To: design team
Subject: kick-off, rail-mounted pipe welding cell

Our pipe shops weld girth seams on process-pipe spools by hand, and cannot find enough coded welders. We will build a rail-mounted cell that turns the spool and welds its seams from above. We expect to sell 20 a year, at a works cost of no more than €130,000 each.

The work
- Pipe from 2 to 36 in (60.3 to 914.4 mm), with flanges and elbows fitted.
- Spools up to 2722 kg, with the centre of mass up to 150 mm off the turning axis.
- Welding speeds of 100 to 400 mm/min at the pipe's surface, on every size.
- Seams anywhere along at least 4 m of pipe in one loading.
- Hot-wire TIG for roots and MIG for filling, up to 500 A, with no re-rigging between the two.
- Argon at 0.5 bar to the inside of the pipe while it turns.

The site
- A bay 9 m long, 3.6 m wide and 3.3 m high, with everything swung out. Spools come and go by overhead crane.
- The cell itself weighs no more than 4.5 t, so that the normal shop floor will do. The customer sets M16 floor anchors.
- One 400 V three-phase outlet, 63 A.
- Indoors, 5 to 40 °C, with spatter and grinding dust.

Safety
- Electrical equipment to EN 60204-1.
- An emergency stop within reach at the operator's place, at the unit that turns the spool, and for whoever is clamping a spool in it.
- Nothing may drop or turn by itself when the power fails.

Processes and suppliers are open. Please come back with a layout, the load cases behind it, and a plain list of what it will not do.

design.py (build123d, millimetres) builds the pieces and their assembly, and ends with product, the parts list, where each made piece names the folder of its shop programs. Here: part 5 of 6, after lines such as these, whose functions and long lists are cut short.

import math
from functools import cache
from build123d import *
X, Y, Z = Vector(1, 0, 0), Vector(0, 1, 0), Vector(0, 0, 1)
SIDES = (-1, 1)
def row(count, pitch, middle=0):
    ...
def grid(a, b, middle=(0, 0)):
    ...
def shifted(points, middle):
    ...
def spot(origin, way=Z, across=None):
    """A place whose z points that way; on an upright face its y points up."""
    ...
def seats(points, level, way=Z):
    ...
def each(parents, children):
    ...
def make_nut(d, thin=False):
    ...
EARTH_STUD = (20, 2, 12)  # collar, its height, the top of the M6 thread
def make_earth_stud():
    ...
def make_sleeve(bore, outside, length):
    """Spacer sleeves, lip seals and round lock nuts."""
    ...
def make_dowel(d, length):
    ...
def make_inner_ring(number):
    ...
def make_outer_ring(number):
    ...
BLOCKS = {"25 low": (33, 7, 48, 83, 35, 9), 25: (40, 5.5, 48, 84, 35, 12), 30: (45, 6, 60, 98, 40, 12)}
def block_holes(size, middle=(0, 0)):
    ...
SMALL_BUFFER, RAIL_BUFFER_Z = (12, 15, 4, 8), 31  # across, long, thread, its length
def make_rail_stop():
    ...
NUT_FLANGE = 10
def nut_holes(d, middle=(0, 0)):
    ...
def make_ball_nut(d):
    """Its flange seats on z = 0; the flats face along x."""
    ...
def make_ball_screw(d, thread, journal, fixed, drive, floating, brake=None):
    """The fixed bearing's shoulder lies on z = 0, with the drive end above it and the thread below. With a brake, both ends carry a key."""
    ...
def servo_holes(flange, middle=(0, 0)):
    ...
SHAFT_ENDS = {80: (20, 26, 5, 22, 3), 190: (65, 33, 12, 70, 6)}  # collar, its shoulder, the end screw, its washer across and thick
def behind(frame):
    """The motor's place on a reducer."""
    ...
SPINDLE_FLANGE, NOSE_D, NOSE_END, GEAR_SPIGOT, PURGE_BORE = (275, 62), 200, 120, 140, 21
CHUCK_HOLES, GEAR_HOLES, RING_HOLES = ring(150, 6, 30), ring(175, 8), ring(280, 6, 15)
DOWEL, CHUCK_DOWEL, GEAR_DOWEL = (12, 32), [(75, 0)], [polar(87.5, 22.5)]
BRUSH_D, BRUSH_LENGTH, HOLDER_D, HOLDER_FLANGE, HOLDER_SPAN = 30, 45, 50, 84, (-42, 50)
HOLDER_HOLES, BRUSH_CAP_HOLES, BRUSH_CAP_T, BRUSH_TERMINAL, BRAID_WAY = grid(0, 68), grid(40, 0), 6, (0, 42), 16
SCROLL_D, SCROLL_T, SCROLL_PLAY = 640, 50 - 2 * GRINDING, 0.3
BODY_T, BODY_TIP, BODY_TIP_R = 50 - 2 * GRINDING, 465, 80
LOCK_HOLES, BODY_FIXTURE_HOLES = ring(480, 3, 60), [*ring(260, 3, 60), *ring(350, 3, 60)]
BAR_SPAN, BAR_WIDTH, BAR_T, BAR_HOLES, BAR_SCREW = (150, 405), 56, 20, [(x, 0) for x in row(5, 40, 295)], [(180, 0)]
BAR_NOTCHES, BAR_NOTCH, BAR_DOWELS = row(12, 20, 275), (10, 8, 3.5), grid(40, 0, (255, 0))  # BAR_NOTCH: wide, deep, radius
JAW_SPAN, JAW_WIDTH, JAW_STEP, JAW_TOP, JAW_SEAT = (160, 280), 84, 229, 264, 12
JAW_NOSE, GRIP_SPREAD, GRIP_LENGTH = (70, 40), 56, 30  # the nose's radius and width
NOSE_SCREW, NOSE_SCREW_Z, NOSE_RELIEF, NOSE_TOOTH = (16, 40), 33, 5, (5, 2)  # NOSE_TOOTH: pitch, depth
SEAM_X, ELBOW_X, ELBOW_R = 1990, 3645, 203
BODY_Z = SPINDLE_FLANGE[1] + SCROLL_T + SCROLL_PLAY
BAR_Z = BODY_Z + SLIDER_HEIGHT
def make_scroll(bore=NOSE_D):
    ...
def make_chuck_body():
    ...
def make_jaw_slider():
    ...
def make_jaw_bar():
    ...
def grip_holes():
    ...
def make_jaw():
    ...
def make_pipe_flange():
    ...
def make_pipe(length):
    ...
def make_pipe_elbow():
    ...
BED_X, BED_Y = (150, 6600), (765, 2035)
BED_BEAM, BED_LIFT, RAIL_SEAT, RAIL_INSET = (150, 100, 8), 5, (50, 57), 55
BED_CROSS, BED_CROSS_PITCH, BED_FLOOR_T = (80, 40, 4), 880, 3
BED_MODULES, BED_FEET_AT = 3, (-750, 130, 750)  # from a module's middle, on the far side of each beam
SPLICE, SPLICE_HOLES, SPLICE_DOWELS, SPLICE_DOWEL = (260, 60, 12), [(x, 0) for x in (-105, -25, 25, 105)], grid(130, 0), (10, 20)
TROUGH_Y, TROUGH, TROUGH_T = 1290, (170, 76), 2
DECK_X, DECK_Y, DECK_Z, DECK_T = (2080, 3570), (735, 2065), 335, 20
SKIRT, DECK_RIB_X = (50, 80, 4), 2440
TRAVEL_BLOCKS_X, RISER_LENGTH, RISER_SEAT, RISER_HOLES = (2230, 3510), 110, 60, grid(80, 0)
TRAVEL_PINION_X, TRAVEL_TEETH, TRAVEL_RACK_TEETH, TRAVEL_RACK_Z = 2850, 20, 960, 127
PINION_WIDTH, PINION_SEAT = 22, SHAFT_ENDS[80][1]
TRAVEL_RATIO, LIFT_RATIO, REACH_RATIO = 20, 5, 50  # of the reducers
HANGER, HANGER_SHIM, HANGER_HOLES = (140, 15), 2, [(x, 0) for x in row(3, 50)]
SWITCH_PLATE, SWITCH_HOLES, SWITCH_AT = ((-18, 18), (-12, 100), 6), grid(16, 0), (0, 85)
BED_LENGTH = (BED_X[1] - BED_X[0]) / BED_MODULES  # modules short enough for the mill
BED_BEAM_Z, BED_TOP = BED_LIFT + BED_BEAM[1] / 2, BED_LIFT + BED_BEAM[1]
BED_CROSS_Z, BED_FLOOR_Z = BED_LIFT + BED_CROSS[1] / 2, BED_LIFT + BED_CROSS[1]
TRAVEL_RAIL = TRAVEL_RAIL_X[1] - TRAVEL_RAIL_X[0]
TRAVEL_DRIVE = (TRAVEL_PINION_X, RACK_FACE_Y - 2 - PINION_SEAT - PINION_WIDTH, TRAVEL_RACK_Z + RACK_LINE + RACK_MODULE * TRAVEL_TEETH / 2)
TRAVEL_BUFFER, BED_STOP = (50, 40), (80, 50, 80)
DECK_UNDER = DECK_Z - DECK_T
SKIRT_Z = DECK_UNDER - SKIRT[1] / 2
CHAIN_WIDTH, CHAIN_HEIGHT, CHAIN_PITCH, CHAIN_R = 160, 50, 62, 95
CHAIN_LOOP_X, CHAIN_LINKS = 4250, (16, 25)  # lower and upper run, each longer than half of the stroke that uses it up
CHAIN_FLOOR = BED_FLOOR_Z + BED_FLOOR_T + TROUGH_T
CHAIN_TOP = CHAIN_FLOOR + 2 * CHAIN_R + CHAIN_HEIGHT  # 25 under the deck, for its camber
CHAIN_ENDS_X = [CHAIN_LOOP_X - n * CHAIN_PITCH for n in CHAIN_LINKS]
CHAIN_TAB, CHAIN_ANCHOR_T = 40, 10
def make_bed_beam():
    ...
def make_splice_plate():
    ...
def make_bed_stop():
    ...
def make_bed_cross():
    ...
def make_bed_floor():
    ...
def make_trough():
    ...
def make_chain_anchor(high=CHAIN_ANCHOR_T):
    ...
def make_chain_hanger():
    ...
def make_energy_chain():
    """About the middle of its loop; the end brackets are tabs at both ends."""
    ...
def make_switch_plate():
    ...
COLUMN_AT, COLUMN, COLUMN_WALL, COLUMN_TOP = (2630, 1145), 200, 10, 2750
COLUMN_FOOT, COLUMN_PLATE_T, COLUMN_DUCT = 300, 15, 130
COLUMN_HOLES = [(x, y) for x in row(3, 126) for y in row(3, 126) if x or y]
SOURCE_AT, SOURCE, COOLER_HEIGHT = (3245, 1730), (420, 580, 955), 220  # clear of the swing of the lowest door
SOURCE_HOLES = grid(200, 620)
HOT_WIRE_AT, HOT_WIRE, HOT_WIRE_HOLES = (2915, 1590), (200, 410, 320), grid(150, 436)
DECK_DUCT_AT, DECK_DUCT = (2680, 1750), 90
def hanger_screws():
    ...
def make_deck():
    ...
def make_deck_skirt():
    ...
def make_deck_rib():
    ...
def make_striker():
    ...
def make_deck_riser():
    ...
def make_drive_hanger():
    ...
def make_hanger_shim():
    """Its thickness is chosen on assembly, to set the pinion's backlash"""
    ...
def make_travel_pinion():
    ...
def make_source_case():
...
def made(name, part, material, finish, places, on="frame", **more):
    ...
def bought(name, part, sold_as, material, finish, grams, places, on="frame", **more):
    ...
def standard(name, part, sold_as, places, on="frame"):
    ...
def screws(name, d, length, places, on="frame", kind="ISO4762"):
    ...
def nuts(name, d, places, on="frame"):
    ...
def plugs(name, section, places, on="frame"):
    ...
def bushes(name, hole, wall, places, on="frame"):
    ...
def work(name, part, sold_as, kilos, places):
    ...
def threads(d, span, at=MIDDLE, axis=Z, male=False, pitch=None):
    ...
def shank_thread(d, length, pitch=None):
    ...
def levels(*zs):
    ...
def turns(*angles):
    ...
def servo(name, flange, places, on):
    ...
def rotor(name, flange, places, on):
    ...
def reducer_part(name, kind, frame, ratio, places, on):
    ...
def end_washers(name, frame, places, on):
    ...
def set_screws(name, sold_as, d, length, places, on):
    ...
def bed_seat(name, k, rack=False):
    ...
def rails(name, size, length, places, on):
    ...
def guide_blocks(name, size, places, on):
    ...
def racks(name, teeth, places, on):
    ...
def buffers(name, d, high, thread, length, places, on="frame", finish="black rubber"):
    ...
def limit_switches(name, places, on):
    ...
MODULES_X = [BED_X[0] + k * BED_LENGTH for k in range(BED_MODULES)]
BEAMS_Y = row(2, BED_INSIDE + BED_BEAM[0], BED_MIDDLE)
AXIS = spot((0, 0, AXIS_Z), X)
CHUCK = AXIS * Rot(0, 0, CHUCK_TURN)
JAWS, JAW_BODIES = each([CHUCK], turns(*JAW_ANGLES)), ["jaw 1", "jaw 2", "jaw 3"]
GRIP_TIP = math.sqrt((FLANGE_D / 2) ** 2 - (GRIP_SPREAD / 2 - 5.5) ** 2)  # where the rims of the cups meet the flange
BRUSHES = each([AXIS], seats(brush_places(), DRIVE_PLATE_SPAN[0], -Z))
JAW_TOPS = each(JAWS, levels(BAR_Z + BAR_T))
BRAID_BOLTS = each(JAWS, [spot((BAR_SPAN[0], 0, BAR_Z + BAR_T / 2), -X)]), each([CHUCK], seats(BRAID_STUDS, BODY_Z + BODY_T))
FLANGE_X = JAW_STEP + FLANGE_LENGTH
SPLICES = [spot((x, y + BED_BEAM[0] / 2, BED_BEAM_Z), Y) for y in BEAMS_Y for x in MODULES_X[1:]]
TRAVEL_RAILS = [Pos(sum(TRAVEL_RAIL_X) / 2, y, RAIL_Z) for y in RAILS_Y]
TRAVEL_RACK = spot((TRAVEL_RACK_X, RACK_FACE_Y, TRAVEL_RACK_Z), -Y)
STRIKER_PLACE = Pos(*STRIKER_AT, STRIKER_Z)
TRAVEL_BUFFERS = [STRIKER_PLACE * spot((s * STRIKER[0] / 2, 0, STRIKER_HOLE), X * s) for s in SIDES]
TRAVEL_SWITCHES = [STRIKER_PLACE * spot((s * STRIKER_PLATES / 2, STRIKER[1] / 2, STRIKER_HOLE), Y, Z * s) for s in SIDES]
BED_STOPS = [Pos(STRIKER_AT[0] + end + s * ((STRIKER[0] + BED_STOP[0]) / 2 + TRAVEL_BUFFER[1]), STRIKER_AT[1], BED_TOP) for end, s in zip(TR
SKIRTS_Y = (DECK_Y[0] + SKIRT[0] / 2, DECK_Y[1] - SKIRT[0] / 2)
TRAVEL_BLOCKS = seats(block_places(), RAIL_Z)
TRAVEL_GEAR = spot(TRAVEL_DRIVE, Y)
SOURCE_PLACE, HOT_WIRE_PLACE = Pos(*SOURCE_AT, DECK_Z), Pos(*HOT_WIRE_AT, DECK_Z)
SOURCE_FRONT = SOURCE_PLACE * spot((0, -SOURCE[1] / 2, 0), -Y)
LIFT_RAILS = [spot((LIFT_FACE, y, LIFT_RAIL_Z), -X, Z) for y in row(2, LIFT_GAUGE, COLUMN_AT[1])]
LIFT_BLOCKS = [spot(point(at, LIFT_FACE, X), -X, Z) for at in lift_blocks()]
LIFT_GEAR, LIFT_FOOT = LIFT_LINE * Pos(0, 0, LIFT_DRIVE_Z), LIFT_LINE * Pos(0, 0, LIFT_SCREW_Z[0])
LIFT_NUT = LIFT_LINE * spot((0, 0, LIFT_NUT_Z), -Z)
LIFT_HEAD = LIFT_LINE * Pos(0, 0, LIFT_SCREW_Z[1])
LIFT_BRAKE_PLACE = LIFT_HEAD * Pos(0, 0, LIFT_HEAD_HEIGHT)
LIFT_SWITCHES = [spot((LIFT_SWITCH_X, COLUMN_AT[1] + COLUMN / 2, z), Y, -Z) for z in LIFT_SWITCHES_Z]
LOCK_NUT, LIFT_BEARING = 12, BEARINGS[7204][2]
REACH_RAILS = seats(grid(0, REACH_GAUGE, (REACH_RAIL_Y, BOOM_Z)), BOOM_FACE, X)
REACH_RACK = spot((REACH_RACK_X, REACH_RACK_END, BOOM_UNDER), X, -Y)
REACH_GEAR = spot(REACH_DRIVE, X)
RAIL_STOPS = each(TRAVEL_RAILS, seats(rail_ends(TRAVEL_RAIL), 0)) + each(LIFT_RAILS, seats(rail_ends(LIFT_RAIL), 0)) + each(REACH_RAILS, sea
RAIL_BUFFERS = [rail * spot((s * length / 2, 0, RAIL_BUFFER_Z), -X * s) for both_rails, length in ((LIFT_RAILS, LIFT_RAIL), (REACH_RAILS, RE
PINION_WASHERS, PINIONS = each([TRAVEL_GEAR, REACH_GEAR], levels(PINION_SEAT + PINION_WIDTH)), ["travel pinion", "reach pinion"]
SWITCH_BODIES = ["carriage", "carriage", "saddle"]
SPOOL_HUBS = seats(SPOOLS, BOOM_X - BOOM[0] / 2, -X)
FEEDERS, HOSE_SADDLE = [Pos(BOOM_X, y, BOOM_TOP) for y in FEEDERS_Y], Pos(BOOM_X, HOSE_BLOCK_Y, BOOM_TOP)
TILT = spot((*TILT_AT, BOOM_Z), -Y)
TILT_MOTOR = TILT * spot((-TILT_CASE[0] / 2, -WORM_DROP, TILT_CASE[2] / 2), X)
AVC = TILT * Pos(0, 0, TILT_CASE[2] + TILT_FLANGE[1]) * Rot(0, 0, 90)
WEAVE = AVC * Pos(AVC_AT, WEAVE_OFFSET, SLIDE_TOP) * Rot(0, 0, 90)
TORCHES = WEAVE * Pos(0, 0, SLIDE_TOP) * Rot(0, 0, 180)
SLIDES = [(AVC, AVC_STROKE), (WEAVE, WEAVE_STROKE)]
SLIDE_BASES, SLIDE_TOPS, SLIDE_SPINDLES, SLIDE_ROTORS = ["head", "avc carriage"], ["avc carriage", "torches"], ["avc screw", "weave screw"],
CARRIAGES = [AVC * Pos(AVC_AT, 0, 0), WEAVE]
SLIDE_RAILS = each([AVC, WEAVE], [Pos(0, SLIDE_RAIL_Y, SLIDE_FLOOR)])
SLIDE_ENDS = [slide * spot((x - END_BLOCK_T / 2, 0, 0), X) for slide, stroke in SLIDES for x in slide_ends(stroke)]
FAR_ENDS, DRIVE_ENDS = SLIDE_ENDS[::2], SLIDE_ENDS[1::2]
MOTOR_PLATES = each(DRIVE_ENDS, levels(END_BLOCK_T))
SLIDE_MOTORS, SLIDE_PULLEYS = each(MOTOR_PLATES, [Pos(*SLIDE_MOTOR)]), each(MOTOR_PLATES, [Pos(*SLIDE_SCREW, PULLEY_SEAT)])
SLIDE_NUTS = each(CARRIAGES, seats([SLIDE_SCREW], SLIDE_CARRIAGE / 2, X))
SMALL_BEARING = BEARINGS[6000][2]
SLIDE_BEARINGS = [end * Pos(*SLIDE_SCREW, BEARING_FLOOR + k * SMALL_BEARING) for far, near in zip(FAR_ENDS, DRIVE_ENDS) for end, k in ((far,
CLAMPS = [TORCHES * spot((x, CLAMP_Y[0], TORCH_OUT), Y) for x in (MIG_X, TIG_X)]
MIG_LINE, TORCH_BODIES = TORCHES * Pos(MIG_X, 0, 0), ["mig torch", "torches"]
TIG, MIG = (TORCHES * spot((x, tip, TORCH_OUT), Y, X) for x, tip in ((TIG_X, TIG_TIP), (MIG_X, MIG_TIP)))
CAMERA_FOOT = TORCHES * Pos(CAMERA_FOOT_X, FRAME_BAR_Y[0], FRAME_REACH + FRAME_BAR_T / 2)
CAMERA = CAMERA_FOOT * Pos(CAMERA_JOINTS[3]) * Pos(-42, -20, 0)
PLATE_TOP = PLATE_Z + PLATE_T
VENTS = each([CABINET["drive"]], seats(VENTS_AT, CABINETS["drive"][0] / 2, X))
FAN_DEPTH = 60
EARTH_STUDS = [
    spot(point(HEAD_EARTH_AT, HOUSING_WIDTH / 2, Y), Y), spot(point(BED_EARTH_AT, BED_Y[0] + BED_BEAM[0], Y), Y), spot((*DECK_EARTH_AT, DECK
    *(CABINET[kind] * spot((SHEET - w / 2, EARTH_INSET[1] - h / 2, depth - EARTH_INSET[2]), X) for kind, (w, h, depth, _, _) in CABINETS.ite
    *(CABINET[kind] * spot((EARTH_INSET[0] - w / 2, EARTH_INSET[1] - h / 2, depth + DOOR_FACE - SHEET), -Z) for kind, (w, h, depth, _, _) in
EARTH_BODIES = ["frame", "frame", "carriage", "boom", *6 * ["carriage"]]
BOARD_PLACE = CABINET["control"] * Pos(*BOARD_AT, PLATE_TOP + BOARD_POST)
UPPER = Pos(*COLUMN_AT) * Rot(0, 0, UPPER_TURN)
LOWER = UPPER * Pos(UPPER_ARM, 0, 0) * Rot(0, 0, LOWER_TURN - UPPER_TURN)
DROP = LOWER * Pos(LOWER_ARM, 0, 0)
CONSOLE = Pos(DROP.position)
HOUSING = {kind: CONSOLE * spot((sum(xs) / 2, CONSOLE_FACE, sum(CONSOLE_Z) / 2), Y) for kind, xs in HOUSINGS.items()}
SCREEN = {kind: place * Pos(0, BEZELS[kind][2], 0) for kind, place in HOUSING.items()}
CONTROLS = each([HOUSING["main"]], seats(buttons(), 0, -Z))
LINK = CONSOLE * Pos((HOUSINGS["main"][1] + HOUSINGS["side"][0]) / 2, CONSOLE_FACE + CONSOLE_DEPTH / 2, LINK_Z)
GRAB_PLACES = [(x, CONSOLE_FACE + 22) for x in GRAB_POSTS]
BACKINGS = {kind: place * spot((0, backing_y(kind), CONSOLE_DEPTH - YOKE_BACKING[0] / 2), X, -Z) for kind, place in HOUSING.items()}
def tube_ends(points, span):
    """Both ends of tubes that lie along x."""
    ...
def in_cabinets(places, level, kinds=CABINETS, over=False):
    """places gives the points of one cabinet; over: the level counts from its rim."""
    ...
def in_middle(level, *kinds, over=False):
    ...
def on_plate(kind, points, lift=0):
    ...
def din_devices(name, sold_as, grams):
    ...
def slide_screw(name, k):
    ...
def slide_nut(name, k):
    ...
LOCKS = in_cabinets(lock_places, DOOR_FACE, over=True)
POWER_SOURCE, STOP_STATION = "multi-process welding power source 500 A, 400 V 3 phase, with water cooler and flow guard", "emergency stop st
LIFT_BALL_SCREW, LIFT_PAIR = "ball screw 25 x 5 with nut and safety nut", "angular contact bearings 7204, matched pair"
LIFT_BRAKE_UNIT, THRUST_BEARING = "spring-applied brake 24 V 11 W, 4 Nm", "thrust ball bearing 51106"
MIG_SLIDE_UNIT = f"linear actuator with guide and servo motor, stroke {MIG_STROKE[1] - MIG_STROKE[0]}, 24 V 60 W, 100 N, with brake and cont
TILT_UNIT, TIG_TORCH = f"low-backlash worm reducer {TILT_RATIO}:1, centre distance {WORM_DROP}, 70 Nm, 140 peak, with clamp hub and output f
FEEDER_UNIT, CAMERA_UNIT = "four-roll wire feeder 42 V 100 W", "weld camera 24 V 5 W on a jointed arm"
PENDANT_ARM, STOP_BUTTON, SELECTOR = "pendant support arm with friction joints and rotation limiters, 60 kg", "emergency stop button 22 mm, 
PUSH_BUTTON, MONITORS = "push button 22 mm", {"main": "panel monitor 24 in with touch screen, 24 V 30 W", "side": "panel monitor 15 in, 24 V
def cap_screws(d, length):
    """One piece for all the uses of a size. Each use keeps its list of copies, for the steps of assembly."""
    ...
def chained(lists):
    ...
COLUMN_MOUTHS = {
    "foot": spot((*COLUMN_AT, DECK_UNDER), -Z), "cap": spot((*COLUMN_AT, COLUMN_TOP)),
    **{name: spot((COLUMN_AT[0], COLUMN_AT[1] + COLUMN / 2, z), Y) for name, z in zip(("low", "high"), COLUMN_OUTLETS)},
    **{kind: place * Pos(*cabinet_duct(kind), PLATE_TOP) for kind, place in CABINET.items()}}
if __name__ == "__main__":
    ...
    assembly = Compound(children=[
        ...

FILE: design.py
        *nuts("Terminal nut", 10, each(BRUSHES, seats([BRUSH_TERMINAL], HOLDER_SPAN[1], -Z))),  # Terminal nut

        # Chuck and the work
        *made("Scroll", make_scroll(), C45, YELLOW, [CHUCK * Pos(0, 0, SPINDLE_FLANGE[1])], "scroll"),  # Scroll
        *made("Chuck body", make_chuck_body(), S355, YELLOW, [CHUCK * Pos(0, 0, BODY_Z)], "spindle"),  # Chuck body
        *screws("Chuck screw", 16, 70, each([CHUCK], seats(CHUCK_HOLES, BODY_Z + BODY_T)), "spindle"),  # Chuck screw
        *set_screws("Scroll lock", "brass-tipped set screw", 20, 40, each([CHUCK], seats(LOCK_HOLES, BODY_Z - SCROLL_PLAY + 40)), "spindle"),  # Scroll lock
        *made("Jaw slider", make_jaw_slider(), ALLOY, BLACKENED, each(JAWS, levels(BODY_Z)), JAW_BODIES),  # Jaw slider
        *bought("Bar dowel", make_dowel(*DOWEL), "hardened dowel pin 12 m6 x 32, ISO 8734", "bearing steel 100Cr6", "steel", 28, each(JAWS, seats(BAR_DOWELS, BAR_Z - DOWEL[1] / 2 - 2)), JAW_BODIES),  # Bar dowel
        *made("Jaw bar", make_jaw_bar(), C45, ZINC, each(JAWS, levels(BAR_Z)), JAW_BODIES),  # Jaw bar
        *screws("Jaw bar screw", 10, 25, each(JAWS, seats(BAR_SCREW, BAR_Z + BAR_T - 10.5)), JAW_BODIES),  # Jaw bar screw
        *made("Jaw", make_jaw(), ALLOY, BLACKENED, JAW_TOPS, JAW_BODIES),  # Jaw
        *screws("Jaw screw", 16, 55, each(JAW_TOPS, seats(BAR_HOLES[:2], JAW_SEAT)), JAW_BODIES),  # Jaw screw
        *set_screws("Grip screw", "cup-point set screw ISO 4029", 12, GRIP_LENGTH, each(JAW_TOPS, seats(grip_holes(), GRIP_TIP + GRIP_LENGTH, X)), JAW_BODIES),  # Grip screw
        *set_screws("Nose screw", "cup-point set screw ISO 4029", *NOSE_SCREW, each(JAW_TOPS, seats([(0, NOSE_SCREW_Z)], JAW_NOSE[0] + 1 + NOSE_SCREW[1], X)), JAW_BODIES),  # Nose screw
        *screws("Jaw braid bolt", 10, 12, BRAID_BOLTS[0], JAW_BODIES, "ISO4017"),  # Jaw braid bolt
        *screws("Body braid bolt", 10, 20, BRAID_BOLTS[1], "spindle", "ISO4017"),  # Body braid bolt
        *work("Pipe flange", make_pipe_flange(), "weld neck flange 8 in, class 300", 31, [CHUCK * Pos(0, 0, JAW_STEP)]),  # Pipe flange
        *work("First pipe", make_pipe(SEAM_X - FLANGE_X), "pipe 8 in, schedule 40, 1650 long", 70, [AXIS * Pos(0, 0, FLANGE_X)]),  # First pipe
        *work("Second pipe", make_pipe(ELBOW_X - SEAM_X), "pipe 8 in, schedule 40, 1655 long", 70, [AXIS * Pos(0, 0, SEAM_X)]),  # Second pipe
        *work("Pipe elbow", make_pipe_elbow(), "short radius elbow 8 in, schedule 40", 14, [AXIS * Pos(0, 0, ELBOW_X)]),  # Pipe elbow

        # Carriage bed
        *made("Bed beam", make_bed_beam(), S355, BLACK, [spot((x, y, BED_BEAM_Z), X) for y in BEAMS_Y for x in MODULES_X]),  # Bed beam
        *plugs("Beam plug", BED_BEAM, tube_ends([(y, BED_BEAM_Z) for y in BEAMS_Y], BED_X)),  # Beam plug
        *made("Splice plate", make_splice_plate(), S235, BLACK, SPLICES),  # Splice plate
        *standard("Splice dowel", make_dowel(*SPLICE_DOWEL), "ISO2338 10x20", each(SPLICES, seats(SPLICE_DOWELS, -BED_BEAM[2]))),  # Splice dowel
        *screws("Splice bolt", 12, 20, each(SPLICES, seats(SPLICE_HOLES, SPLICE[2])), kind="ISO4017"),  # Splice bolt

        *made("Bed stop", make_bed_stop(), S235, BLACK, BED_STOPS),  # Bed stop
        *made("Bed cross", make_bed_cross(), S355, BLACK, seats([(u, BED_CROSS_Z) for x in MODULES_X for u in row(3, BED_CROSS_PITCH, x + BED_LENGTH / 2)], BED_Y[0] + BED_BEAM[0], Y)),  # Bed cross
        *made("Bed floor", make_bed_floor(), S235, "#1e1e20 paint", [Pos(x, 0, BED_FLOOR_Z) for x in MODULES_X]),  # Bed floor
        *made("Trough", make_trough(), S235, BLACK, [Pos(x, TROUGH_Y, BED_FLOOR_Z + BED_FLOOR_T) for x in row(2 * BED_MODULES, BED_LENGTH / 2, sum(BED_X) / 2)]),  # Trough
        *made("Chain anchor", make_chain_anchor(), S235, BLACK, [spot((CHAIN_ENDS_X[0] - CHAIN_TAB / 2, TROUGH_Y, CHAIN_FLOOR + CHAIN_ANCHOR_T / 2), -Y)]),  # Chain anchor
        *bed_seat("Head rail seat", 0),  # Head rail seat
        *bed_seat("Middle rail seat", 1),  # Middle rail seat
        *bed_seat("Tail rail seat", 2),  # Tail rail seat
        *bed_seat("Head rack seat", 0, rack=True),  # Head rack seat
        *bed_seat("Middle rack seat", 1, rack=True),  # Middle rack seat
        *bed_seat("Tail rack seat", 2, rack=True),  # Tail rack seat
        *rails("Travel rail", 30, TRAVEL_RAIL, TRAVEL_RAILS, "frame"),  # Travel rail
        *made("Rail stop", make_rail_stop(), S235, BLACKENED, RAIL_STOPS, ["frame", "carriage", "boom"]),  # Rail stop
        *buffers("Rail buffer", *SMALL_BUFFER, RAIL_BUFFERS, ["carriage", "boom"]),  # Rail buffer
        *racks("Travel rack", TRAVEL_RACK_TEETH, [TRAVEL_RACK], "frame"),  # Travel rack
        *bought("Energy chain", make_energy_chain(), f"energy chain {CHAIN_WIDTH} x {CHAIN_HEIGHT}, R {CHAIN_R}, with separators and shelves", "PA6", PLASTIC, 7200, [Pos(CHAIN_LOOP_X, TROUGH_Y, (CHAIN_FLOOR + CHAIN_TOP) / 2)]),  # Energy chain

        # Carriage
        *guide_blocks("Travel block", 30, TRAVEL_BLOCKS, "carriage"),  # Travel block
        *made("Deck riser", make_deck_riser(), S235, BLACK, each(TRAVEL_BLOCKS, levels(BLOCKS[30][0])), "carriage"),  # Deck riser
        *screws("Travel block screw", 8, 70, each(TRAVEL_BLOCKS, seats(block_holes(30), BLOCKS[30][0] + RISER_SEAT)), "carriage"),  # Travel block screw
        *made("Deck", make_deck(), S235, BLACK, levels(DECK_UNDER), "carriage"),  # Deck
        *made("Deck skirt", make_deck_skirt(), S355, BLACK, seats([(y, SKIRT_Z) for y in SKIRTS_Y], DECK_X[0], X), "carriage"),  # Deck skirt
        *plugs("Skirt plug", SKIRT, tube_ends([(y, SKIRT_Z) for y in SKIRTS_Y], DECK_X), "carriage"),  # Skirt plug
        *made("Deck rib", make_deck_rib(), S355, BLACK, [spot((DECK_RIB_X, DECK_Y[0] + SKIRT[0], SKIRT_Z), Y)], "carriage"),  # Deck rib
        *made("Striker", make_striker(), S235, BLACK, [STRIKER_PLACE], "carriage"),  # Striker
        *made("Chain hanger", make_chain_hanger(), S235, BLACK, [spot((CHAIN_ENDS_X[1] - CHAIN_TAB / 2, TROUGH_Y, (CHAIN_TOP + DECK_UNDER) / 2), -Y)], "carriage"),  # Chain hanger
        *buffers("Travel buffer", *TRAVEL_BUFFER, 10, 20, TRAVEL_BUFFERS, "carriage"),  # Travel buffer
        *made("Switch plate", make_switch_plate(), S235, BLACK, TRAVEL_SWITCHES + LIFT_SWITCHES, "carriage", threads=threads(12, (0, SWITCH_PLATE[2]), [SWITCH_AT], pitch=1)),  # Switch plate
        *limit_switches("Limit switch", each(TRAVEL_SWITCHES, seats([SWITCH_AT], -3, -Z)) + each(LIFT_SWITCHES, seats([SWITCH_AT], -12, -Z)) + seats(REACH_SWITCHES, SADDLE_FRONT, -X), SWITCH_BODIES),  # Limit switch
        *standard("Switch nut", make_nut(12, thin=True), "ISO4035 M12x1", each(TRAVEL_SWITCHES + LIFT_SWITCHES, seats([SWITCH_AT], SWITCH_PLATE[2])) + seats(REACH_SWITCHES, SADDLE_BACK, X), SWITCH_BODIES),  # Switch nut
        *bushes("Deck bush", DECK_DUCT, DECK_T, seats([DECK_DUCT_AT], DECK_Z), "carriage"),  # Deck bush
        *made("Drive hanger", make_drive_hanger(), S235, BLACK, [TRAVEL_GEAR], "carriage"),  # Drive hanger
        *made("Hanger shim", make_hanger_shim(), S235, "steel", [Pos(TRAVEL_DRIVE[0], TRAVEL_DRIVE[1] + HANGER[1] / 2, DECK_UNDER - HANGER_SHIM)], "carriage"),  # Hanger shim
        *screws("Hanger screw", 8, 35, seats(hanger_screws(), DECK_Z), "carriage"),  # Hanger screw
        *reducer_part("Travel reducer", "case", 80, TRAVEL_RATIO, [TRAVEL_GEAR], "carriage"),  # Travel reducer
        *reducer_part("Travel reducer input", "input", 80, TRAVEL_RATIO, [TRAVEL_GEAR], "travel rotor"),  # Travel reducer input
        *reducer_part("Travel reducer output", "output", 80, TRAVEL_RATIO, [TRAVEL_GEAR * Rot(0, 0, -90)], "travel pinion"),  # Travel reducer output
        *made("Travel pinion", make_travel_pinion(), ALLOY, "steel", [TRAVEL_GEAR * Pos(0, 0, PINION_SEAT) * Rot(0, 0, -90)], "travel pinion"),  # Travel pinion
        *end_washers("Pinion washer", 80, PINION_WASHERS, PINIONS),  # Pinion washer
        *screws("Pinion bolt", 5, 12, each(PINION_WASHERS, levels(SHAFT_ENDS[80][4])), PINIONS, "ISO4017"),  # Pinion bolt
        *servo("Axis motor", 80, each([TRAVEL_GEAR, LIFT_GEAR, REACH_GEAR], [behind(80)]), ["carriage", "carriage", "saddle"]),  # Axis motor
        *rotor("Axis rotor", 80, each([TRAVEL_GEAR, LIFT_GEAR, REACH_GEAR], [behind(80)]), ["travel rotor", "lift rotor", "reach rotor"]),  # Axis rotor
        *bought("Source cooler", make_source_cooler(), POWER_SOURCE, "steel", BLACK, 28000, [SOURCE_PLACE], "carriage"),  # Source cooler
        *bought("Source case", make_source_case(), POWER_SOURCE, "steel", BLACK, 72000, [SOURCE_PLACE], "carriage"),  # Source case
        *bought("Source panel", make_source_panel(), POWER_SOURCE, "steel", "#e0dc28 paint", 3000, each([SOURCE_PLACE], [spot((s * (SOURCE[0] / 2 - 3), 0, 0), X * s) for s in SIDES]), "carriage"),  # Source panel
        *bought("Source lid", make_source_lid(), POWER_SOURCE, "PA6", "#4a4a4c plastic", 2000, [SOURCE_PLACE * Pos(0, 0, SOURCE[2])], "carriage"),  # Source lid
        *bought("Source handle", make_source_handle(), POWER_SOURCE, "PA6", PLASTIC, 200, each([SOURCE_PLACE], seats(grid(0, SOURCE[1] - 70), SOURCE[2])), "carriage"),  # Source handle
        *bought("Source grille", make_source_grille(), POWER_SOURCE, "PA6", "#8a8a8c plastic", 150, each([SOURCE_FRONT], seats(GRILLES_AT, 0)), "carriage"),  # Source grille
        *bought("Source sockets", make_source_strip(), POWER_SOURCE, "PA6", "#e0dc28 plastic", 400, [SOURCE_FRONT], "carriage"),  # Source sockets
        *bought("Hot wire supply", make_hot_wire_supply(), "hot-wire power supply 12 V 200 A, 2400 W, with fan", "steel", BLACK, 18000, [HOT_WIRE_PLACE], "carriage"),  # Hot wire supply
        *screws("Source screw", 8, 20, each([SOURCE_PLACE], seats(SOURCE_HOLES, 5)) + each([HOT_WIRE_PLACE], seats(HOT_WIRE_HOLES, 5)), "carriage"),  # Source screw

        # Column and lift
        *made("Column foot", make_column_foot(), S235, GREY, [Pos(*COLUMN_AT, DECK_Z)], "carriage"),  # Column foot
        *made("Column", make_column(), S355, GREY, [Pos(*COLUMN_AT)], "carriage"),  # Column
        *made("Column cap", make_column_cap(), S235, GREY, [Pos(*COLUMN_AT, COLUMN_SPAN[1])], "carriage"),  # Column cap
        *screws("Column screw", 16, 35, seats(shifted(COLUMN_HOLES, COLUMN_AT), COLUMN_SPAN[0]), "carriage"),  # Column screw
        *bushes("Column bush", COLUMN_OUTLET, COLUMN_WALL, [COLUMN_MOUTHS["low"], COLUMN_MOUTHS["high"]], "carriage"),  # Column bush
        *bushes("Foot bush", COLUMN_DUCT, DECK_T + COLUMN_PLATE_T, [COLUMN_MOUTHS["foot"]], "carriage"),  # Foot bush
        *made("Lift pad", make_lift_pad(), S235, GREY, [spot(rail.position + X * LIFT_PAD[0], Z, Y) for rail in LIFT_RAILS], "carriage"),  # Lift pad
        *made("Bearing pad", make_bearing_pad(), S235, GREY, [spot((COLUMN_FACE, COLUMN_AT[1], z), Y, -Z) for z in LIFT_BLOCK_LEVELS], "carriage"),  # Bearing pad
        *rails("Lift rail", 25, LIFT_RAIL, LIFT_RAILS, "carriage"),  # Lift rail
        *made("Lift shelf", make_lift_shelf(), S235, GREY, [LIFT_GEAR], "carriage"),  # Lift shelf
        *reducer_part("Lift reducer", "case", 80, LIFT_RATIO, [LIFT_GEAR], "carriage"),  # Lift reducer
        *reducer_part("Lift reducer input", "input", 80, LIFT_RATIO, [LIFT_GEAR], "lift rotor"),  # Lift reducer input
        *reducer_part("Lift reducer output", "output", 80, LIFT_RATIO, [LIFT_GEAR], "lift screw"),  # Lift reducer output
        *bought("Lift coupling", make_lift_coupling(), "jaw coupling 55 x 50, 35 Nm, bores 16 with keyways and clamp hubs", "aluminium", ANODISED, 290, [LIFT_GEAR * Pos(0, 0, PINION_SEAT)], "lift screw"),  # Lift coupling
        *made("Lift foot block", make_lift_foot_block(), AL6061, ANODISED, [LIFT_FOOT * Pos(0, 0, -LIFT_FOOT_HEIGHT)], "carriage"),  # Lift foot block
        *made("Lift head block", make_lift_head_block(), AL6061, ANODISED, [LIFT_HEAD], "carriage"),  # Lift head block
        *screws("Bearing block screw", 10, 80, seats([p for z in LIFT_BLOCK_LEVELS for p in grid(LIFT_BEARING_SPREAD, 0, (COLUMN_AT[1], z))], COLUMN_FACE - LIFT_BEARING_BLOCK[0], -X), "carriage"),  # Bearing block screw
        *bought("Lift thrust outer ring", make_outer_ring(7204), LIFT_PAIR, "steel", "steel", 140, [LIFT_FOOT * Pos(0, 0, -LIFT_BEARING)], "carriage"),  # Lift thrust outer ring
        *bought("Lift thrust inner ring", make_inner_ring(7204), LIFT_PAIR, "steel", "steel", 80, [LIFT_FOOT * Pos(0, 0, -LIFT_BEARING)], "lift screw"),  # Lift thrust inner ring
        *standard("Lift top outer ring", make_outer_ring(6004), "BEARING 6004", [LIFT_HEAD], "carriage"),  # Lift top outer ring
        *standard("Lift top inner ring", make_inner_ring(6004), "BEARING 6004", [LIFT_HEAD], "lift screw"),  # Lift top inner ring
        *made("Lift bearing cap", make_lift_bearing_cap(), S235, BLACKENED, [LIFT_FOOT], "carriage"),  # Lift bearing cap
        *bought("Lift screw", make_ball_screw(25, LIFT_SCREW_Z[1] - LIFT_SCREW_Z[0], 20, LIFT_BEARING + LOCK_NUT + 2, (16, 28), 14, LIFT_BRAKE_SHAFT), LIFT_BALL_SCREW, "steel", "steel", 5000, [LIFT_FOOT * Rot(180, 0, 0)], "lift screw", threads=threads(20, (LIFT_BEARING, LIFT_BEARING + LOCK_NUT + 2), male=True, pitch=1)),  # Lift screw
        *bought("Lift lock nut", make_sleeve(20, 32, LOCK_NUT), "lock nut M20 x 1", "steel", BLACKENED, 40, [LIFT_FOOT * spot((0, 0, -LIFT_BEARING), -Z)], "lift screw", threads=threads(20, (0, LOCK_NUT), pitch=1)),  # Lift lock nut
        *bought("Lift nut", make_ball_nut(25), LIFT_BALL_SCREW, "steel", "steel", 420, [LIFT_NUT], "saddle"),  # Lift nut
        *bought("Safety nut", make_safety_nut(), LIFT_BALL_SCREW, "steel", "steel", 120, [LIFT_NUT * Pos(0, 0, NUT_FLANGE)], "saddle"),  # Safety nut
        *made("Lift nut block", make_lift_nut_block(), AL6061, ANODISED, [LIFT_NUT * Pos(0, 0, -NUT_BLOCK[1])], "saddle"),  # Lift nut block
        *bought("Lift brake", make_lift_brake(), LIFT_BRAKE_UNIT, "steel", BLACKENED, 400, [LIFT_BRAKE_PLACE], "carriage"),  # Lift brake
        *bought("Lift brake disc", make_lift_brake_disc(), LIFT_BRAKE_UNIT, "steel", "steel", 200, [LIFT_BRAKE_PLACE], "lift screw"),  # Lift brake disc

        # Saddle and boom
        *guide_blocks("Lift block", 25, LIFT_BLOCKS, "saddle"),  # Lift block
        *made("Saddle", make_saddle(), S235, BLACK, [spot((SADDLE_FRONT, 0, 0), X)], "saddle", threads=threads(12, (0, SADDLE_T), REACH_SWITCHES, pitch=1)),  # Saddle
        *guide_blocks("Reach block", 25, seats(reach_blocks(), BOOM_FACE, X), "saddle"),  # Reach block
        *made("Reach bracket", make_reach_bracket(), S235, BLACK, [REACH_GEAR], "saddle"),  # Reach bracket
        *made("Reach post", make_reach_post(), S235, BLACK, each([REACH_GEAR], seats(REACH_POSTS, REACH_BRACKET_T)), "saddle"),  # Reach post
        *screws("Reach post screw", 10, 130, each([REACH_GEAR], seats(REACH_POSTS, 0, -Z)), "saddle"),  # Reach post screw
        *reducer_part("Reach reducer", "case", 80, REACH_RATIO, [REACH_GEAR], "saddle"),  # Reach reducer
        *reducer_part("Reach reducer input", "input", 80, REACH_RATIO, [REACH_GEAR], "reach rotor"),  # Reach reducer input
        *reducer_part("Reach reducer output", "output", 80, REACH_RATIO, [REACH_GEAR * Rot(0, 0, 90)], "reach pinion"),  # Reach reducer output
        *made("Reach pinion", make_reach_pinion(), ALLOY, "steel", [REACH_GEAR * Pos(0, 0, PINION_SEAT) * Rot(0, 0, 90)], "reach pinion"),  # Reach pinion
        *made("Boom", make_boom(), S355, GREY, [spot((BOOM_X, 0, BOOM_Z), Y)], "boom"),  # Boom
        *made("Boom cap", make_boom_cap(), S235, GREY, [spot((BOOM_X, y, BOOM_Z), Y * s) for y, s in zip(BOOM_Y, SIDES)], "boom"),  # Boom cap
        *made("Reach pad", make_reach_pad(), S235, GREY, [spot(rail.position - X * REACH_PAD[0], Y, Z) for rail in REACH_RAILS], "boom"),  # Reach pad
        *bushes("Boom bush", BOOM_PORT, BOOM[2], seats([(BOOM_X, y) for y in BOOM_PORTS_Y], BOOM_UNDER, -Z), "boom"),  # Boom bush
        *made("Rack bar", make_rack_bar(), S235, GREY, [spot((REACH_RACK_X - RACK_BAR[0] / 2, REACH_RACK_END, BOOM_UNDER - RACK_BAR[1] / 2), -Y)], "boom"),  # Rack bar
        *made("Hose duct", make_hose_duct(), S355, BLACK, [spot((BOOM_X, BOOM_Y[0], BOOM_UNDER - DUCT[1] / 2), Y)], "boom"),  # Hose duct
        *made("Tilt bracket", make_tilt_bracket(), S235, GREY, [TILT * Pos(0, 0, -TILT_BRACKET_T)], "boom"),  # Tilt bracket
        *rails("Reach rail", 25, REACH_RAIL, REACH_RAILS, "boom"),  # Reach rail
        *racks("Reach rack", REACH_RACK_TEETH, [REACH_RACK], "boom"),  # Reach rack
        *made("Spool boss", make_spool_boss(), S235, GREY, SPOOL_HUBS, "boom"),  # Spool boss
        *bought("Spool hub", make_spool_hub(), "spool hub with drag brake and clamp nut, M12", "PA6", PLASTIC, 450, each(SPOOL_HUBS, levels(SPOOL_BOSS[1])), "boom", threads=shank_thread(12, 14)),  # Spool hub
        *bought("Wire spool", make_spool(), "welding wire on a spool D300, 15 kg", "steel", "copper", 15000, each(SPOOL_HUBS, levels(SPOOL_BOSS[1] + SPOOL_SEAT)), "boom"),  # Wire spool
        *bought("Wire feeder", make_feeder(), FEEDER_UNIT, "aluminium", BLACK, 7500, FEEDERS, "boom", threads=threads(4, (FEEDER[0] / 2 - 4, FEEDER[0] / 2 - 14), GUARD_HOLES, X)),  # Wire feeder
        *bought("Feeder guard", make_feeder_guard(), FEEDER_UNIT, "PA6", "#e0dc28 plastic", 100, each(FEEDERS, [spot((FEEDER[0] / 2 - 4, 0, 0), X)]), "boom"),  # Feeder guard
        *screws("Guard screw", 4, 16, each(FEEDERS, seats(GUARD_HOLES, FEEDER[0] / 2 + 6, X)), "boom", "ISO7380"),  # Guard screw
        *bought("Hose saddle", make_hose_block(), "half of a split twin hose saddle 25 mm", "PP", PLASTIC, 55, each([HOSE_SADDLE], turns(0, 180)), "boom"),  # Hose saddle

        # Weld head
        *bought("Tilt case", make_tilt_case(), TILT_UNIT, "aluminium", LIGHT, 2600, [TILT], "boom", threads=threads(8, (0, 14), TILT_HOLES) + threads(5, (-TILT_CASE[0] / 2, 14 - TILT_CASE[0] / 2), servo_holes(60, (-WORM_DROP, TILT_CASE[2] / 2)), X)),  # Tilt case
        *bought("Tilt worm", make_tilt_worm(), TILT_UNIT, "steel", "steel", 200, [TILT], "tilt rotor"),  # Tilt worm
        *bought("Tilt wheel", make_tilt_wheel(), TILT_UNIT, "steel", "steel", 2200, [TILT], "head", threads=threads(5, (TILT_CASE[2] + TILT_FLANGE[1], TILT_CASE[2] + 0.5), SLIDE_MOUNT)),  # Tilt wheel
        *servo("Tilt motor", 60, [TILT_MOTOR], "boom"),  # Tilt motor
        *rotor("Tilt rotor", 60, [TILT_MOTOR], "tilt rotor"),  # Tilt rotor
        *made("AVC base", make_avc_base(), AL6061, ANODISED, [AVC], "head"),  # AVC base
        *made("Weave base", make_weave_base(), AL6061, ANODISED, [WEAVE], "avc carriage"),  # Weave base
        *rails("AVC rail", SLIDE_GUIDE, slide_rail(AVC_STROKE), SLIDE_RAILS[:1], "head"),  # AVC rail
        *rails("Weave rail", SLIDE_GUIDE, slide_rail(WEAVE_STROKE), SLIDE_RAILS[1:], "avc carriage"),  # Weave rail
        *guide_blocks("Slide block", SLIDE_GUIDE, each(CARRIAGES, [Pos(0, SLIDE_RAIL_Y, SLIDE_FLOOR)]), SLIDE_TOPS),  # Slide block
        *made("Slide carriage", make_slide_carriage(), AL6061, ANODISED, CARRIAGES, SLIDE_TOPS),  # Slide carriage
        *screws("Slide block screw", 6, 14, each(CARRIAGES, seats(block_holes(SLIDE_GUIDE, (0, SLIDE_RAIL_Y)), SLIDE_SEAT)), SLIDE_TOPS),  # Slide block screw
        *made("Slide end", make_slide_end(), AL6061, ANODISED, SLIDE_ENDS, SLIDE_BASES),  # Slide end
        *buffers("Slide buffer", *SMALL_BUFFER, [p for far, near in zip(FAR_ENDS, DRIVE_ENDS) for p in (far * Pos(*END_BUFFER, END_BLOCK_T), near * spot((*END_BUFFER, 0), -Z))], SLIDE_BASES),  # Slide buffer
        *standard("Slide outer ring", make_outer_ring(6000), "BEARING 6000", SLIDE_BEARINGS, SLIDE_BASES),  # Slide outer ring
        *standard("Slide inner ring", make_inner_ring(6000), "BEARING 6000", SLIDE_BEARINGS, SLIDE_SPINDLES),  # Slide inner ring
        *slide_screw("AVC screw", 0),  # AVC screw
        *slide_nut("AVC nut", 0),  # AVC nut
        *slide_screw("Weave screw", 1),  # Weave screw
        *slide_nut("Weave nut", 1),  # Weave nut
        *screws("Slide nut screw", 4, 20, each(SLIDE_NUTS, seats(nut_holes(12), NUT_FLANGE)), SLIDE_TOPS),  # Slide nut screw
        *bought("Slide lock nut", make_sleeve(10, 16, SMALL_BEARING), "lock nut M10 x 0.75", "steel", BLACKENED, 7, each(MOTOR_PLATES, [Pos(*SLIDE_SCREW)]), SLIDE_SPINDLES, threads=threads(10, (0, SMALL_BEARING), pitch=0.75)),  # Slide lock nut
        *made("Motor plate", make_motor_plate(), AL6061, ANODISED, MOTOR_PLATES, SLIDE_BASES),  # Motor plate
        *servo("Slide motor", 40, SLIDE_MOTORS, SLIDE_BASES),  # Slide motor
        *rotor("Slide rotor", 40, SLIDE_MOTORS, SLIDE_ROTORS),  # Slide rotor
        *bought("Screw pulley", make_pulley(), "timing pulley HTD 3M, 24 teeth, bore 8, with clamp hub", "aluminium", ANODISED, 15, SLIDE_PULLEYS, SLIDE_SPINDLES),  # Screw pulley
        *bought("Motor pulley", make_pulley(), "timing pulley HTD 3M, 24 teeth, bore 8, with clamp hub", "aluminium", ANODISED, 15, each(SLIDE_MOTORS, levels(PULLEY_SEAT)), SLIDE_ROTORS),  # Motor pulley
        *bought("Slide belt", make_belt(), "timing belt HTD 180-3M-9", "rubber", "black rubber", 5, SLIDE_PULLEYS, SLIDE_BASES),  # Slide belt
        *made("Belt cover", make_belt_cover(), AL6061, ANODISED, each(MOTOR_PLATES, levels(MOTOR_PLATE_T)), SLIDE_BASES),  # Belt cover
        *screws("Belt cover screw", 4, 30, each(MOTOR_PLATES, seats(BELT_COVER_HOLES, MOTOR_PLATE_T + BELT_COVER_DEPTH)), SLIDE_BASES),  # Belt cover screw
        *made("AVC cover", make_slide_cover(AVC_STROKE), AL5052, ANODISED, [AVC * Pos(0, 0, SLIDE_HEIGHT)], "head"),  # AVC cover
        *made("Weave cover", make_slide_cover(WEAVE_STROKE), AL5052, ANODISED, [WEAVE * Pos(0, 0, SLIDE_HEIGHT)], "avc carriage"),  # Weave cover
        *screws("Slide cover screw", 4, 8, [slide * Pos(x, 0, SLIDE_HEIGHT + SLIDE_COVER_T) for slide, stroke in SLIDES for x in slide_ends(stroke)], SLIDE_BASES, "ISO7380"),  # Slide cover screw
        *made("Torch plate", make_torch_plate(), AL6061, ANODISED, [TORCHES], "torches"),  # Torch plate
        *screws("Torch plate screw", 5, 20, each([TORCHES], seats(SLIDE_MOUNT, FRAME_T)), "torches"),  # Torch plate screw
        *made("Frame arm", make_frame_arm(), AL6061, ANODISED, [TORCHES * spot((x, 0, 0), -X, Z) for x in (FRAME_X[0] + FRAME_T, FRAME_X[1])], "torches"),  # Frame arm
        *made("Frame bar", make_frame_bar(), AL6061, ANODISED, [TORCHES * Pos(0, 0, FRAME_REACH)], "torches"),  # Frame bar
        *screws("Frame bar screw", 5, 25, each([TORCHES], seats(arm_screws(0), FRAME_REACH + FRAME_BAR_T)), "torches"),  # Frame bar screw
        *bought("MIG slide", make_mig_slide(), MIG_SLIDE_UNIT, "aluminium", ANODISED, 1500, [MIG_LINE], "torches"),  # MIG slide
        *bought("MIG carriage", make_mig_carriage(), MIG_SLIDE_UNIT, "aluminium", ANODISED, 150, [MIG_LINE], "mig torch", threads=threads(5, (MIG_CARRIAGE_TOP, MIG_CARRIAGE_TOP - 11), MIG_CLAMP_HOLES)),  # MIG carriage
        *made("MIG clamp", make_mig_clamp(), LAMINATE, PLASTIC, CLAMPS[:1], "mig torch"),  # MIG clamp
        *screws("MIG clamp screw", 5, 30, each([MIG_LINE], seats(MIG_CLAMP_HOLES, MIG_CARRIAGE_TOP + MIG_CLAMP_SEAT)), "mig torch"),  # MIG clamp screw
        *made("Torch clamp", make_torch_clamp(), LAMINATE, PLASTIC, CLAMPS[1:], "torches"),  # Torch clamp
        *made("Clamp cap", make_clamp_cap(), LAMINATE, PLASTIC, CLAMPS, TORCH_BODIES),  # Clamp cap

        *screws("Clamp screw", 6, 45, each(CLAMPS, seats(clamp_holes(), CLAMP_CAP, Y)), TORCH_BODIES),  # Clamp screw
        *bought("TIG torch", make_tig_torch(), TIG_TORCH, "brass", PLASTIC, 1600, [TIG], "torches", threads=chained(threads(TIG_THREAD, span, male=True, pitch=1) for span in ((60, TIG_NECK[0]), (TIG_BODY[1], TIG_NECK[1])))),  # TIG torch
        *bought("TIG insulator", make_tig_insulator(), TIG_TORCH, "PTFE", "white plastic", 50, [TIG], "torches"),  # TIG insulator
        *bought("TIG cup", make_tig_cup(), TIG_TORCH, "ceramic", "#d9a59a paint", 50, [TIG], "torches", threads=threads(TIG_THREAD, (60, TIG_NECK[0] - 1), pitch=1)),  # TIG cup
        *bought("TIG cap", make_tig_cap(), TIG_TORCH, "PA6", "#c8d23c plastic", 60, [TIG], "torches", threads=threads(TIG_THREAD, (TIG_BODY[1], TIG_NECK[1] + 1), pitch=1)),  # TIG cap
        *bought("MIG torch", make_mig_torch(), "water-cooled machine MIG torch 500 A", "brass", PLASTIC, 1100, [MIG], "mig torch"),  # MIG torch
        *bought("Camera arm", make_camera_arm(), CAMERA_UNIT, "aluminium", "#2c2c2e paint", 450, [CAMERA_FOOT], "torches", threads=threads(6, (0, 10), axis=Y, male=True)),  # Camera arm
        *bought("Camera", make_camera(), CAMERA_UNIT, "aluminium", ANODISED, 250, [CAMERA], "torches"),  # Camera

        # Cabinets
        *made("Drive cabinet", make_cabinet("drive"), DC01, GREY, in_middle(0, "drive"), "carriage"),  # Drive cabinet
        *made("Small cabinet", make_cabinet("control"), DC01, "#232325 paint", in_middle(0, "control", "gas"), "carriage"),  # Small cabinet
        *made("Drive door", make_door("drive"), DC01, GREY, each(in_middle(DOOR_FACE, "drive", over=True), [Rot(180, 0, 0)]), "carriage"),  # Drive door
        *made("Small door", make_door("control"), DC01, "#232325 paint", each(in_middle(DOOR_FACE, "control", "gas", over=True), [Rot(180, 0, 0)]), "carriage"),  # Small door
        *bought("Drive gasket", make_door_gasket("drive"), "self-adhesive foam door seal 8 x 6, 3.1 m", "foam", "black rubber", 50, in_middle(DOOR_GAP - GASKET_T, "drive", over=True), "carriage"),  # Drive gasket
        *bought("Small gasket", make_door_gasket("control"), "self-adhesive foam door seal 8 x 6, 1.8 m", "foam", "black rubber", 30, in_middle(DOOR_GAP - GASKET_T, "control", "gas", over=True), "carriage"),  # Small gasket
        *bought("Earth stud", make_earth_stud(), "earthing weld stud M6 x 10, flange 20", "steel", "copper", 5, EARTH_STUDS, EARTH_BODIES, threads=threads(6, EARTH_STUD[1:], male=True)),  # Earth stud
        *nuts("Earth nut", 6, each(EARTH_STUDS, levels(EARTH_STUD[1])), EARTH_BODIES),  # Earth nut
        *bought("Filter fan", make_vent(FAN_DEPTH), "filter fan 24 V 10 W, 70 m3/h", "ABS", GREY, 650, VENTS[:1], "carriage", threads=threads(4, (0, VENT[1] - 1), VENT_HOLES)),  # Filter fan
        *bought("Exit filter", make_vent(20), "exit filter 150 x 150", "ABS", GREY, 150, VENTS[1:], "carriage", threads=threads(4, (0, VENT[1] - 1), VENT_HOLES)),  # Exit filter
        *screws("Vent screw", 4, 10, each(VENTS, seats(VENT_HOLES, -SHEET, -Z)), "carriage", "ISO7380"),  # Vent screw
        *made("Keeper", make_keeper(), S235, GREY, each(in_cabinets(lock_places, -4 - KEEPER[2], over=True), [Pos(LOCK_INSET - SHEET, 0, 0)]), "carriage"),  # Keeper
        *bought("Door lock", make_door_lock(), "quarter-turn cabinet lock M22 x 1.5", "zinc", BLACK, 60, LOCKS, "carriage", threads=shank_thread(LOCK_HOLE, 18, 1.5) + threads(6, (-LOCK_DEPTH, 10 - LOCK_DEPTH))),  # Door lock
        *bought("Door lock nut", make_lock_nut(), "panel nut M22 x 1.5", "steel", ZINC, 10, LOCKS, "carriage", threads=threads(LOCK_HOLE, (-SHEET - 5, -SHEET), pitch=1.5)),  # Door lock nut
        *bought("Lock tongue", make_lock_tongue(), "lock tongue 45 mm", "steel", ZINC, 25, LOCKS, "carriage"),  # Lock tongue
        *bought("Cabinet hinge", make_hinge_leaf(pin=True), "weld-on hinge 50 mm", "steel", GREY, 15, each(in_cabinets(hinge_places, DOOR_GAP / 2, over=True), [Pos(0, -25, 0)]), "carriage"),  # Cabinet hinge
        *bought("Door hinge", make_hinge_leaf(pin=False), "weld-on hinge 50 mm", "steel", GREY, 15, each(in_cabinets(hinge_places, DOOR_GAP / 2, over=True), [Pos(0, 25, 0) * Rot(180, 0, 0)]), "carriage"),  # Door hinge
        *bought("Plate spacer", make_sleeve(8.4, 18, PLATE_SPACER), "spacer sleeve 8.4 x 18 x 15", "steel", ZINC, 23, in_cabinets(cabinet_holes, SHEET), "carriage"),  # Plate spacer
        *made("Drive mounting plate", make_mounting_plate("drive"), S235, ZINC, in_middle(PLATE_Z, "drive"), "carriage"),  # Drive mounting plate
        *made("Control mounting plate", make_mounting_plate("control"), S235, ZINC, in_middle(PLATE_Z, "control"), "carriage"),  # Control mounting plate
        *made("Gas mounting plate", make_mounting_plate("gas"), S235, ZINC, in_middle(PLATE_Z, "gas"), "carriage"),  # Gas mounting plate
        *bushes("Cabinet bush", CABINET_DUCT, PLATE_TOP + COLUMN_WALL, [COLUMN_MOUTHS[kind] for kind in CABINETS], "carriage"),  # Cabinet bush
        *bought("Chuck drive", make_servo_drive("chuck"), "servo drive 1.5 kW, 400 V, 12 A peak, with safe torque off", "aluminium", PLASTIC, 2900, on_plate("drive", DRIVES_AT["chuck"]), "carriage"),  # Chuck drive
        *bought("Axis drive", make_servo_drive("axis"), "servo drive 750 W, 230 V, 15 A peak, with safe torque off", "aluminium", PLASTIC, 1500, on_plate("drive", DRIVES_AT["axis"]), "carriage"),  # Axis drive
        *bought("Head drive", make_servo_drive("slide"), "servo drive 400 W, 230 V, 8 A peak, with safe torque off", "aluminium", PLASTIC, 900, on_plate("drive", DRIVES_AT["slide"]), "carriage"),  # Head drive
        *bought("Braking resistor", make_braking_resistor(), "braking resistor 100 ohm 500 W, in an aluminium case, with thermal cut-out", "aluminium", ANODISED, 1100, on_plate("drive", [RESISTOR_AT]), "carriage"),  # Braking resistor
        *screws("Drive screw", 5, 8, on_plate("drive", drive_screws(), 3), "carriage", "ISO7380"),  # Drive screw
        *bought("Long DIN rail", make_din_rail("drive"), "DIN rail 35 x 7.5, 600 long", "steel", ZINC, 200, on_plate("drive", DIN_RAILS["drive"][1]), "carriage"),  # Long DIN rail
        *bought("Short DIN rail", make_din_rail("control"), "DIN rail 35 x 7.5, 400 long", "steel", ZINC, 130, on_plate("control", DIN_RAILS["control"][1]), "carriage"),  # Short DIN rail
        *screws("DIN rail screw", 5, 6, in_cabinets(din_screws, PLATE_TOP + 1, DIN_RAILS), "carriage", "ISO7380"),  # DIN rail screw
        *din_devices("Source breaker", "circuit breaker 400 V 40 A, 3 poles", 380),  # Source breaker
        *din_devices("Breaker", "circuit breaker 400 V 16 A, 3 poles", 360),  # Breaker
        *din_devices("Contactor", "safety contactor 400 V 25 A, coil 24 V", 600),  # Contactor
        *din_devices("Power supply", "power supply 24 V 20 A", 1600),  # Power supply
        *din_devices("Terminal row", "terminal blocks 16 mm2, with earth terminals", 400),  # Terminal row
        *din_devices("Fuse row", "fuse terminals 24 V, 8 ways, with fuses of 2 to 6 A", 200),  # Fuse row
        *din_devices("Motion controller", "motion controller, 8 axes, 24 V 20 W", 600),  # Motion controller
        *din_devices("Input output module", "input and output module, 16 channels, 24 V", 180),  # Input output module
        *din_devices("Safety relay", "safety relay, 2 channels, 24 V", 300),  # Safety relay
        *bought("Head contactor", make_head_contactor(), "welding contactor 500 A, 2 poles, coil 24 V, with interlock contact", "PC", "light grey plastic", 3200, on_plate("gas", CONTACTORS_AT), "carriage"),  # Head contactor
        *bought("Computer", make_computer(), "fanless computer 24 V 35 W", "aluminium", ANODISED, 1100, on_plate("control", [COMPUTER_AT]), "carriage"),  # Computer
        *bought("Valve block", make_valve_block(), "three gas solenoid valves on a manifold, 24 V 6 W", "brass", "brass", 1500, on_plate("gas", [VALVES_AT]), "carriage"),  # Valve block
        *screws("Unit screw", 5, 8, on_plate("control", shifted(flange_holes(COMPUTER), COMPUTER_AT), 3) + on_plate("gas", gas_screws(), 3), "carriage", "ISO7380"),  # Unit screw
        *bought("Board post", make_board_post(), "hexagon standoff M3 x 10, male and female", "brass", "brass", 2, each([BOARD_PLACE], seats(BOARD_HOLES, -BOARD_POST)), "carriage", threads=shank_thread(3, 6) + threads(3, (BOARD_POST, 2))),  # Board post
        *made("Arc voltage board", make_arc_board(), "FR4", "green plastic", [BOARD_PLACE], "carriage"),  # Arc voltage board
        *screws("Board screw", 3, 6, each([BOARD_PLACE], seats(BOARD_HOLES, BOARD[2])), "carriage"),  # Board screw

        # Pendant arm and console
        *bought("Arm foot", make_arm_foot(), PENDANT_ARM, "aluminium", LIGHT, 2400, [Pos(*COLUMN_AT, COLUMN_TOP)], "carriage"),  # Arm foot
        *bought("Upper arm", make_upper_arm(), PENDANT_ARM, "aluminium", LIGHT, 7500, [UPPER], "upper arm"),  # Upper arm
        *bought("Elbow dome", make_arm_dome(True), PENDANT_ARM, "ABS", "#3c3a48 plastic", 150, [UPPER * Pos(UPPER_ARM, 0, ELBOW_Z)], "upper arm"),  # Elbow dome
        *bought("Lower arm", make_lower_arm(), PENDANT_ARM, "aluminium", LIGHT, 13000, [LOWER], "lower arm"),  # Lower arm
        *bought("Arm cuff", make_arm_cuff(), PENDANT_ARM, "ABS", "#2e2e32 plastic", 250, [LOWER * Pos(x, 0, z) for x, _, z in NECKS], "lower arm"),  # Arm cuff
        *bought("Drop dome", make_drop_dome(), PENDANT_ARM, "ABS", "#3c3a48 plastic", 150, [DROP * Pos(0, 0, DROP_Z[3])], "lower arm"),  # Drop dome
        *bought("Drop tube", make_drop_tube(), PENDANT_ARM, "aluminium", LIGHT, 2600, [DROP], "lower arm"),  # Drop tube
        *bought("Yoke tee", make_yoke_tee(), PENDANT_ARM, "aluminium", ANODISED, 600, [CONSOLE], "console"),  # Yoke tee
        *bought("Left yoke tube", make_yoke_tube(YOKE_LEGS[0]), PENDANT_ARM, "aluminium", ANODISED, 210, [CONSOLE * spot((24 - TEE_HALF, 0, YOKE_Z), -X)], "console"),  # Left yoke tube
        *bought("Right yoke tube", make_yoke_tube(YOKE_LEGS[1]), PENDANT_ARM, "aluminium", ANODISED, 230, [CONSOLE * spot((TEE_HALF - 24, 0, YOKE_Z), X)], "console"),  # Right yoke tube
        *bought("Yoke elbow", make_yoke_elbow(), PENDANT_ARM, "aluminium", ANODISED, 500, [CONSOLE * Pos(x, 0, 0) * Rot(0, 0, a) for x, a in zip(YOKE_LEGS, (0, 180))], "console", threads=threads(NIPPLE, (CONSOLE_Z[1], CONSOLE_Z[1] - NIPPLE_LENGTH), male=True, pitch=1.5)),  # Yoke elbow
        *bought("Yoke nut", make_sleeve(NIPPLE, *YOKE_NUT), "lock nut M32 x 1.5", "steel", ZINC, 22, each([CONSOLE], seats([(x, 0) for x in YOKE_LEGS], CONSOLE_Z[1] - CONSOLE_T - YOKE_BACKING[1], -Z)), "console", threads=threads(NIPPLE, (0, YOKE_NUT[1]), pitch=1.5)),  # Yoke nut
        *made("Main housing", make_housing("main"), AL5052, ANODISED, [HOUSING["main"]], "console"),  # Main housing
        *made("Side housing", make_housing("side"), AL5052, ANODISED, [HOUSING["side"]], "console"),  # Side housing
        *made("Main yoke backing", make_yoke_backing("main"), AL6061, ANODISED, [BACKINGS["main"]], "console"),  # Main yoke backing
        *made("Side yoke backing", make_yoke_backing("side"), AL6061, ANODISED, [BACKINGS["side"]], "console"),  # Side yoke backing
        *made("Corner post", make_corner_post(), AL6061, ANODISED, [place * seat for kind, place in HOUSING.items() for seat in seats(corner_posts(kind), CONSOLE_DEPTH)], "console"),  # Corner post
        *made("Main back", make_housing_back("main"), AL5052, ANODISED, [HOUSING["main"] * Pos(0, 0, CONSOLE_DEPTH)], "console"),  # Main back
        *made("Side back", make_housing_back("side"), AL5052, ANODISED, [HOUSING["side"] * Pos(0, 0, CONSOLE_DEPTH)], "console"),  # Side back
        *screws("Back screw", 4, 10, [place * seat for kind, place in HOUSING.items() for seat in seats(back_screws(kind), CONSOLE_DEPTH + CONSOLE_T)], "console", "ISO7380"),  # Back screw
        *made("Console link", make_console_link(), AL6061, ANODISED, [LINK], "console"),  # Console link
        *bought("Main screen", make_screen("main"), MONITORS["main"], "aluminium", "#1a1a1b paint", 4500, [SCREEN["main"]], "console", threads=threads(4, (0, 1 - BEZEL_T), bezel_holes("main"))),  # Main screen
        *bought("Main glass bed", make_glass_bed("main"), MONITORS["main"], "foam", "black rubber", 2, [SCREEN["main"]], "console"),  # Main glass bed
        *bought("Main glass", make_screen_glass("main"), MONITORS["main"], "glass", "#030303 plastic", 650, [SCREEN["main"]], "console"),  # Main glass
        *bought("Side screen", make_screen("side"), MONITORS["side"], "aluminium", "#1a1a1b paint", 2600, [SCREEN["side"]], "console", threads=threads(4, (0, 1 - BEZEL_T), bezel_holes("side"))),  # Side screen
        *bought("Side glass bed", make_glass_bed("side"), MONITORS["side"], "foam", "black rubber", 1.5, [SCREEN["side"]], "console"),  # Side glass bed
        *bought("Side glass", make_screen_glass("side"), MONITORS["side"], "glass", "#030303 plastic", 370, [SCREEN["side"]], "console"),  # Side glass
        *screws("Screen screw", 4, 8, [place * seat for kind, place in HOUSING.items() for seat in seats(screen_holes(kind), CONSOLE_T)], "console", "ISO7380"),  # Screen screw
        *bought("Stop button", make_control_body(), STOP_BUTTON, "PA6", "chrome", 60, CONTROLS[:1], "console", threads=shank_thread(22, 13, 1)),  # Stop button
        *bought("Stop button head", make_stop_head(), STOP_BUTTON, "PC", "red plastic", 20, CONTROLS[:1], "console"),  # Stop button head
        *bought("Push button", make_control_body(), PUSH_BUTTON, "PA6", "chrome", 45, CONTROLS[1:3], "console", threads=shank_thread(22, 13, 1)),  # Push button
        *bought("Start cap", make_button_cap(), PUSH_BUTTON, "PC", "green plastic", 2, CONTROLS[1:2], "console"),  # Start cap
        *bought("Halt cap", make_button_cap(), PUSH_BUTTON, "PC", "red plastic", 2, CONTROLS[2:3], "console"),  # Halt cap
        *bought("Selector", make_control_body(), SELECTOR, "PA6", "chrome", 50, CONTROLS[3:], "console", threads=shank_thread(22, 13, 1)),  # Selector
        *bought("Selector knob", make_selector_knob(), SELECTOR, "PA6", PLASTIC, 4, CONTROLS[3:], "console"),  # Selector knob
        *bought("Contact block", make_contact_block(), "contact block 24 V 3 A, with fixing ring M22 x 1", "PA6", PLASTIC, 25, CONTROLS, "console", threads=threads(22, (-CONSOLE_T, -14), pitch=1)),  # Contact block
        *made("Grab bar", make_grab_bar(), AL6061, ANODISED, [CONSOLE * spot((0, GRAB_PLACES[0][1], GRAB_Z), X)], "console"),  # Grab bar
        *made("Grab post", make_grab_post(), AL6061, ANODISED, each([CONSOLE], seats(GRAB_PLACES, GRAB_Z + GRAB_D / 2)), "console"),  # Grab post
        *made("Grab backing", make_grab_backing(), AL6061, ANODISED, [CONSOLE * spot((0, GRAB_PLACES[0][1], CONSOLE_Z[0] + CONSOLE_T + GRAB_BACKING / 2), X)], "console"),  # Grab backing
        *screws("Grab screw", 6, 100, each([CONSOLE], seats(GRAB_PLACES, GRAB_Z - GRAB_D / 2, -Z)), "console"),  # Grab screw
        # Cap screws with several uses
        *cap_screws(4, 12),  # Cap screw M4x12
        *cap_screws(4, 16),  # Cap screw M4x16
        *cap_screws(5, 12),  # Cap screw M5x12
        *cap_screws(5, 16),  # Cap screw M5x16
        *cap_screws(6, 12),  # Cap screw M6x12
        *cap_screws(6, 16),  # Cap screw M6x16
        *cap_screws(6, 20),  # Cap screw M6x20
        *cap_screws(6, 25),  # Cap screw M6x25
        *cap_screws(6, 30),  # Cap screw M6x30
        *cap_screws(8, 25),  # Cap screw M8x25
        *cap_screws(8, 30),  # Cap screw M8x30
        *cap_screws(12, 40),  # Cap screw M12x40
    ])
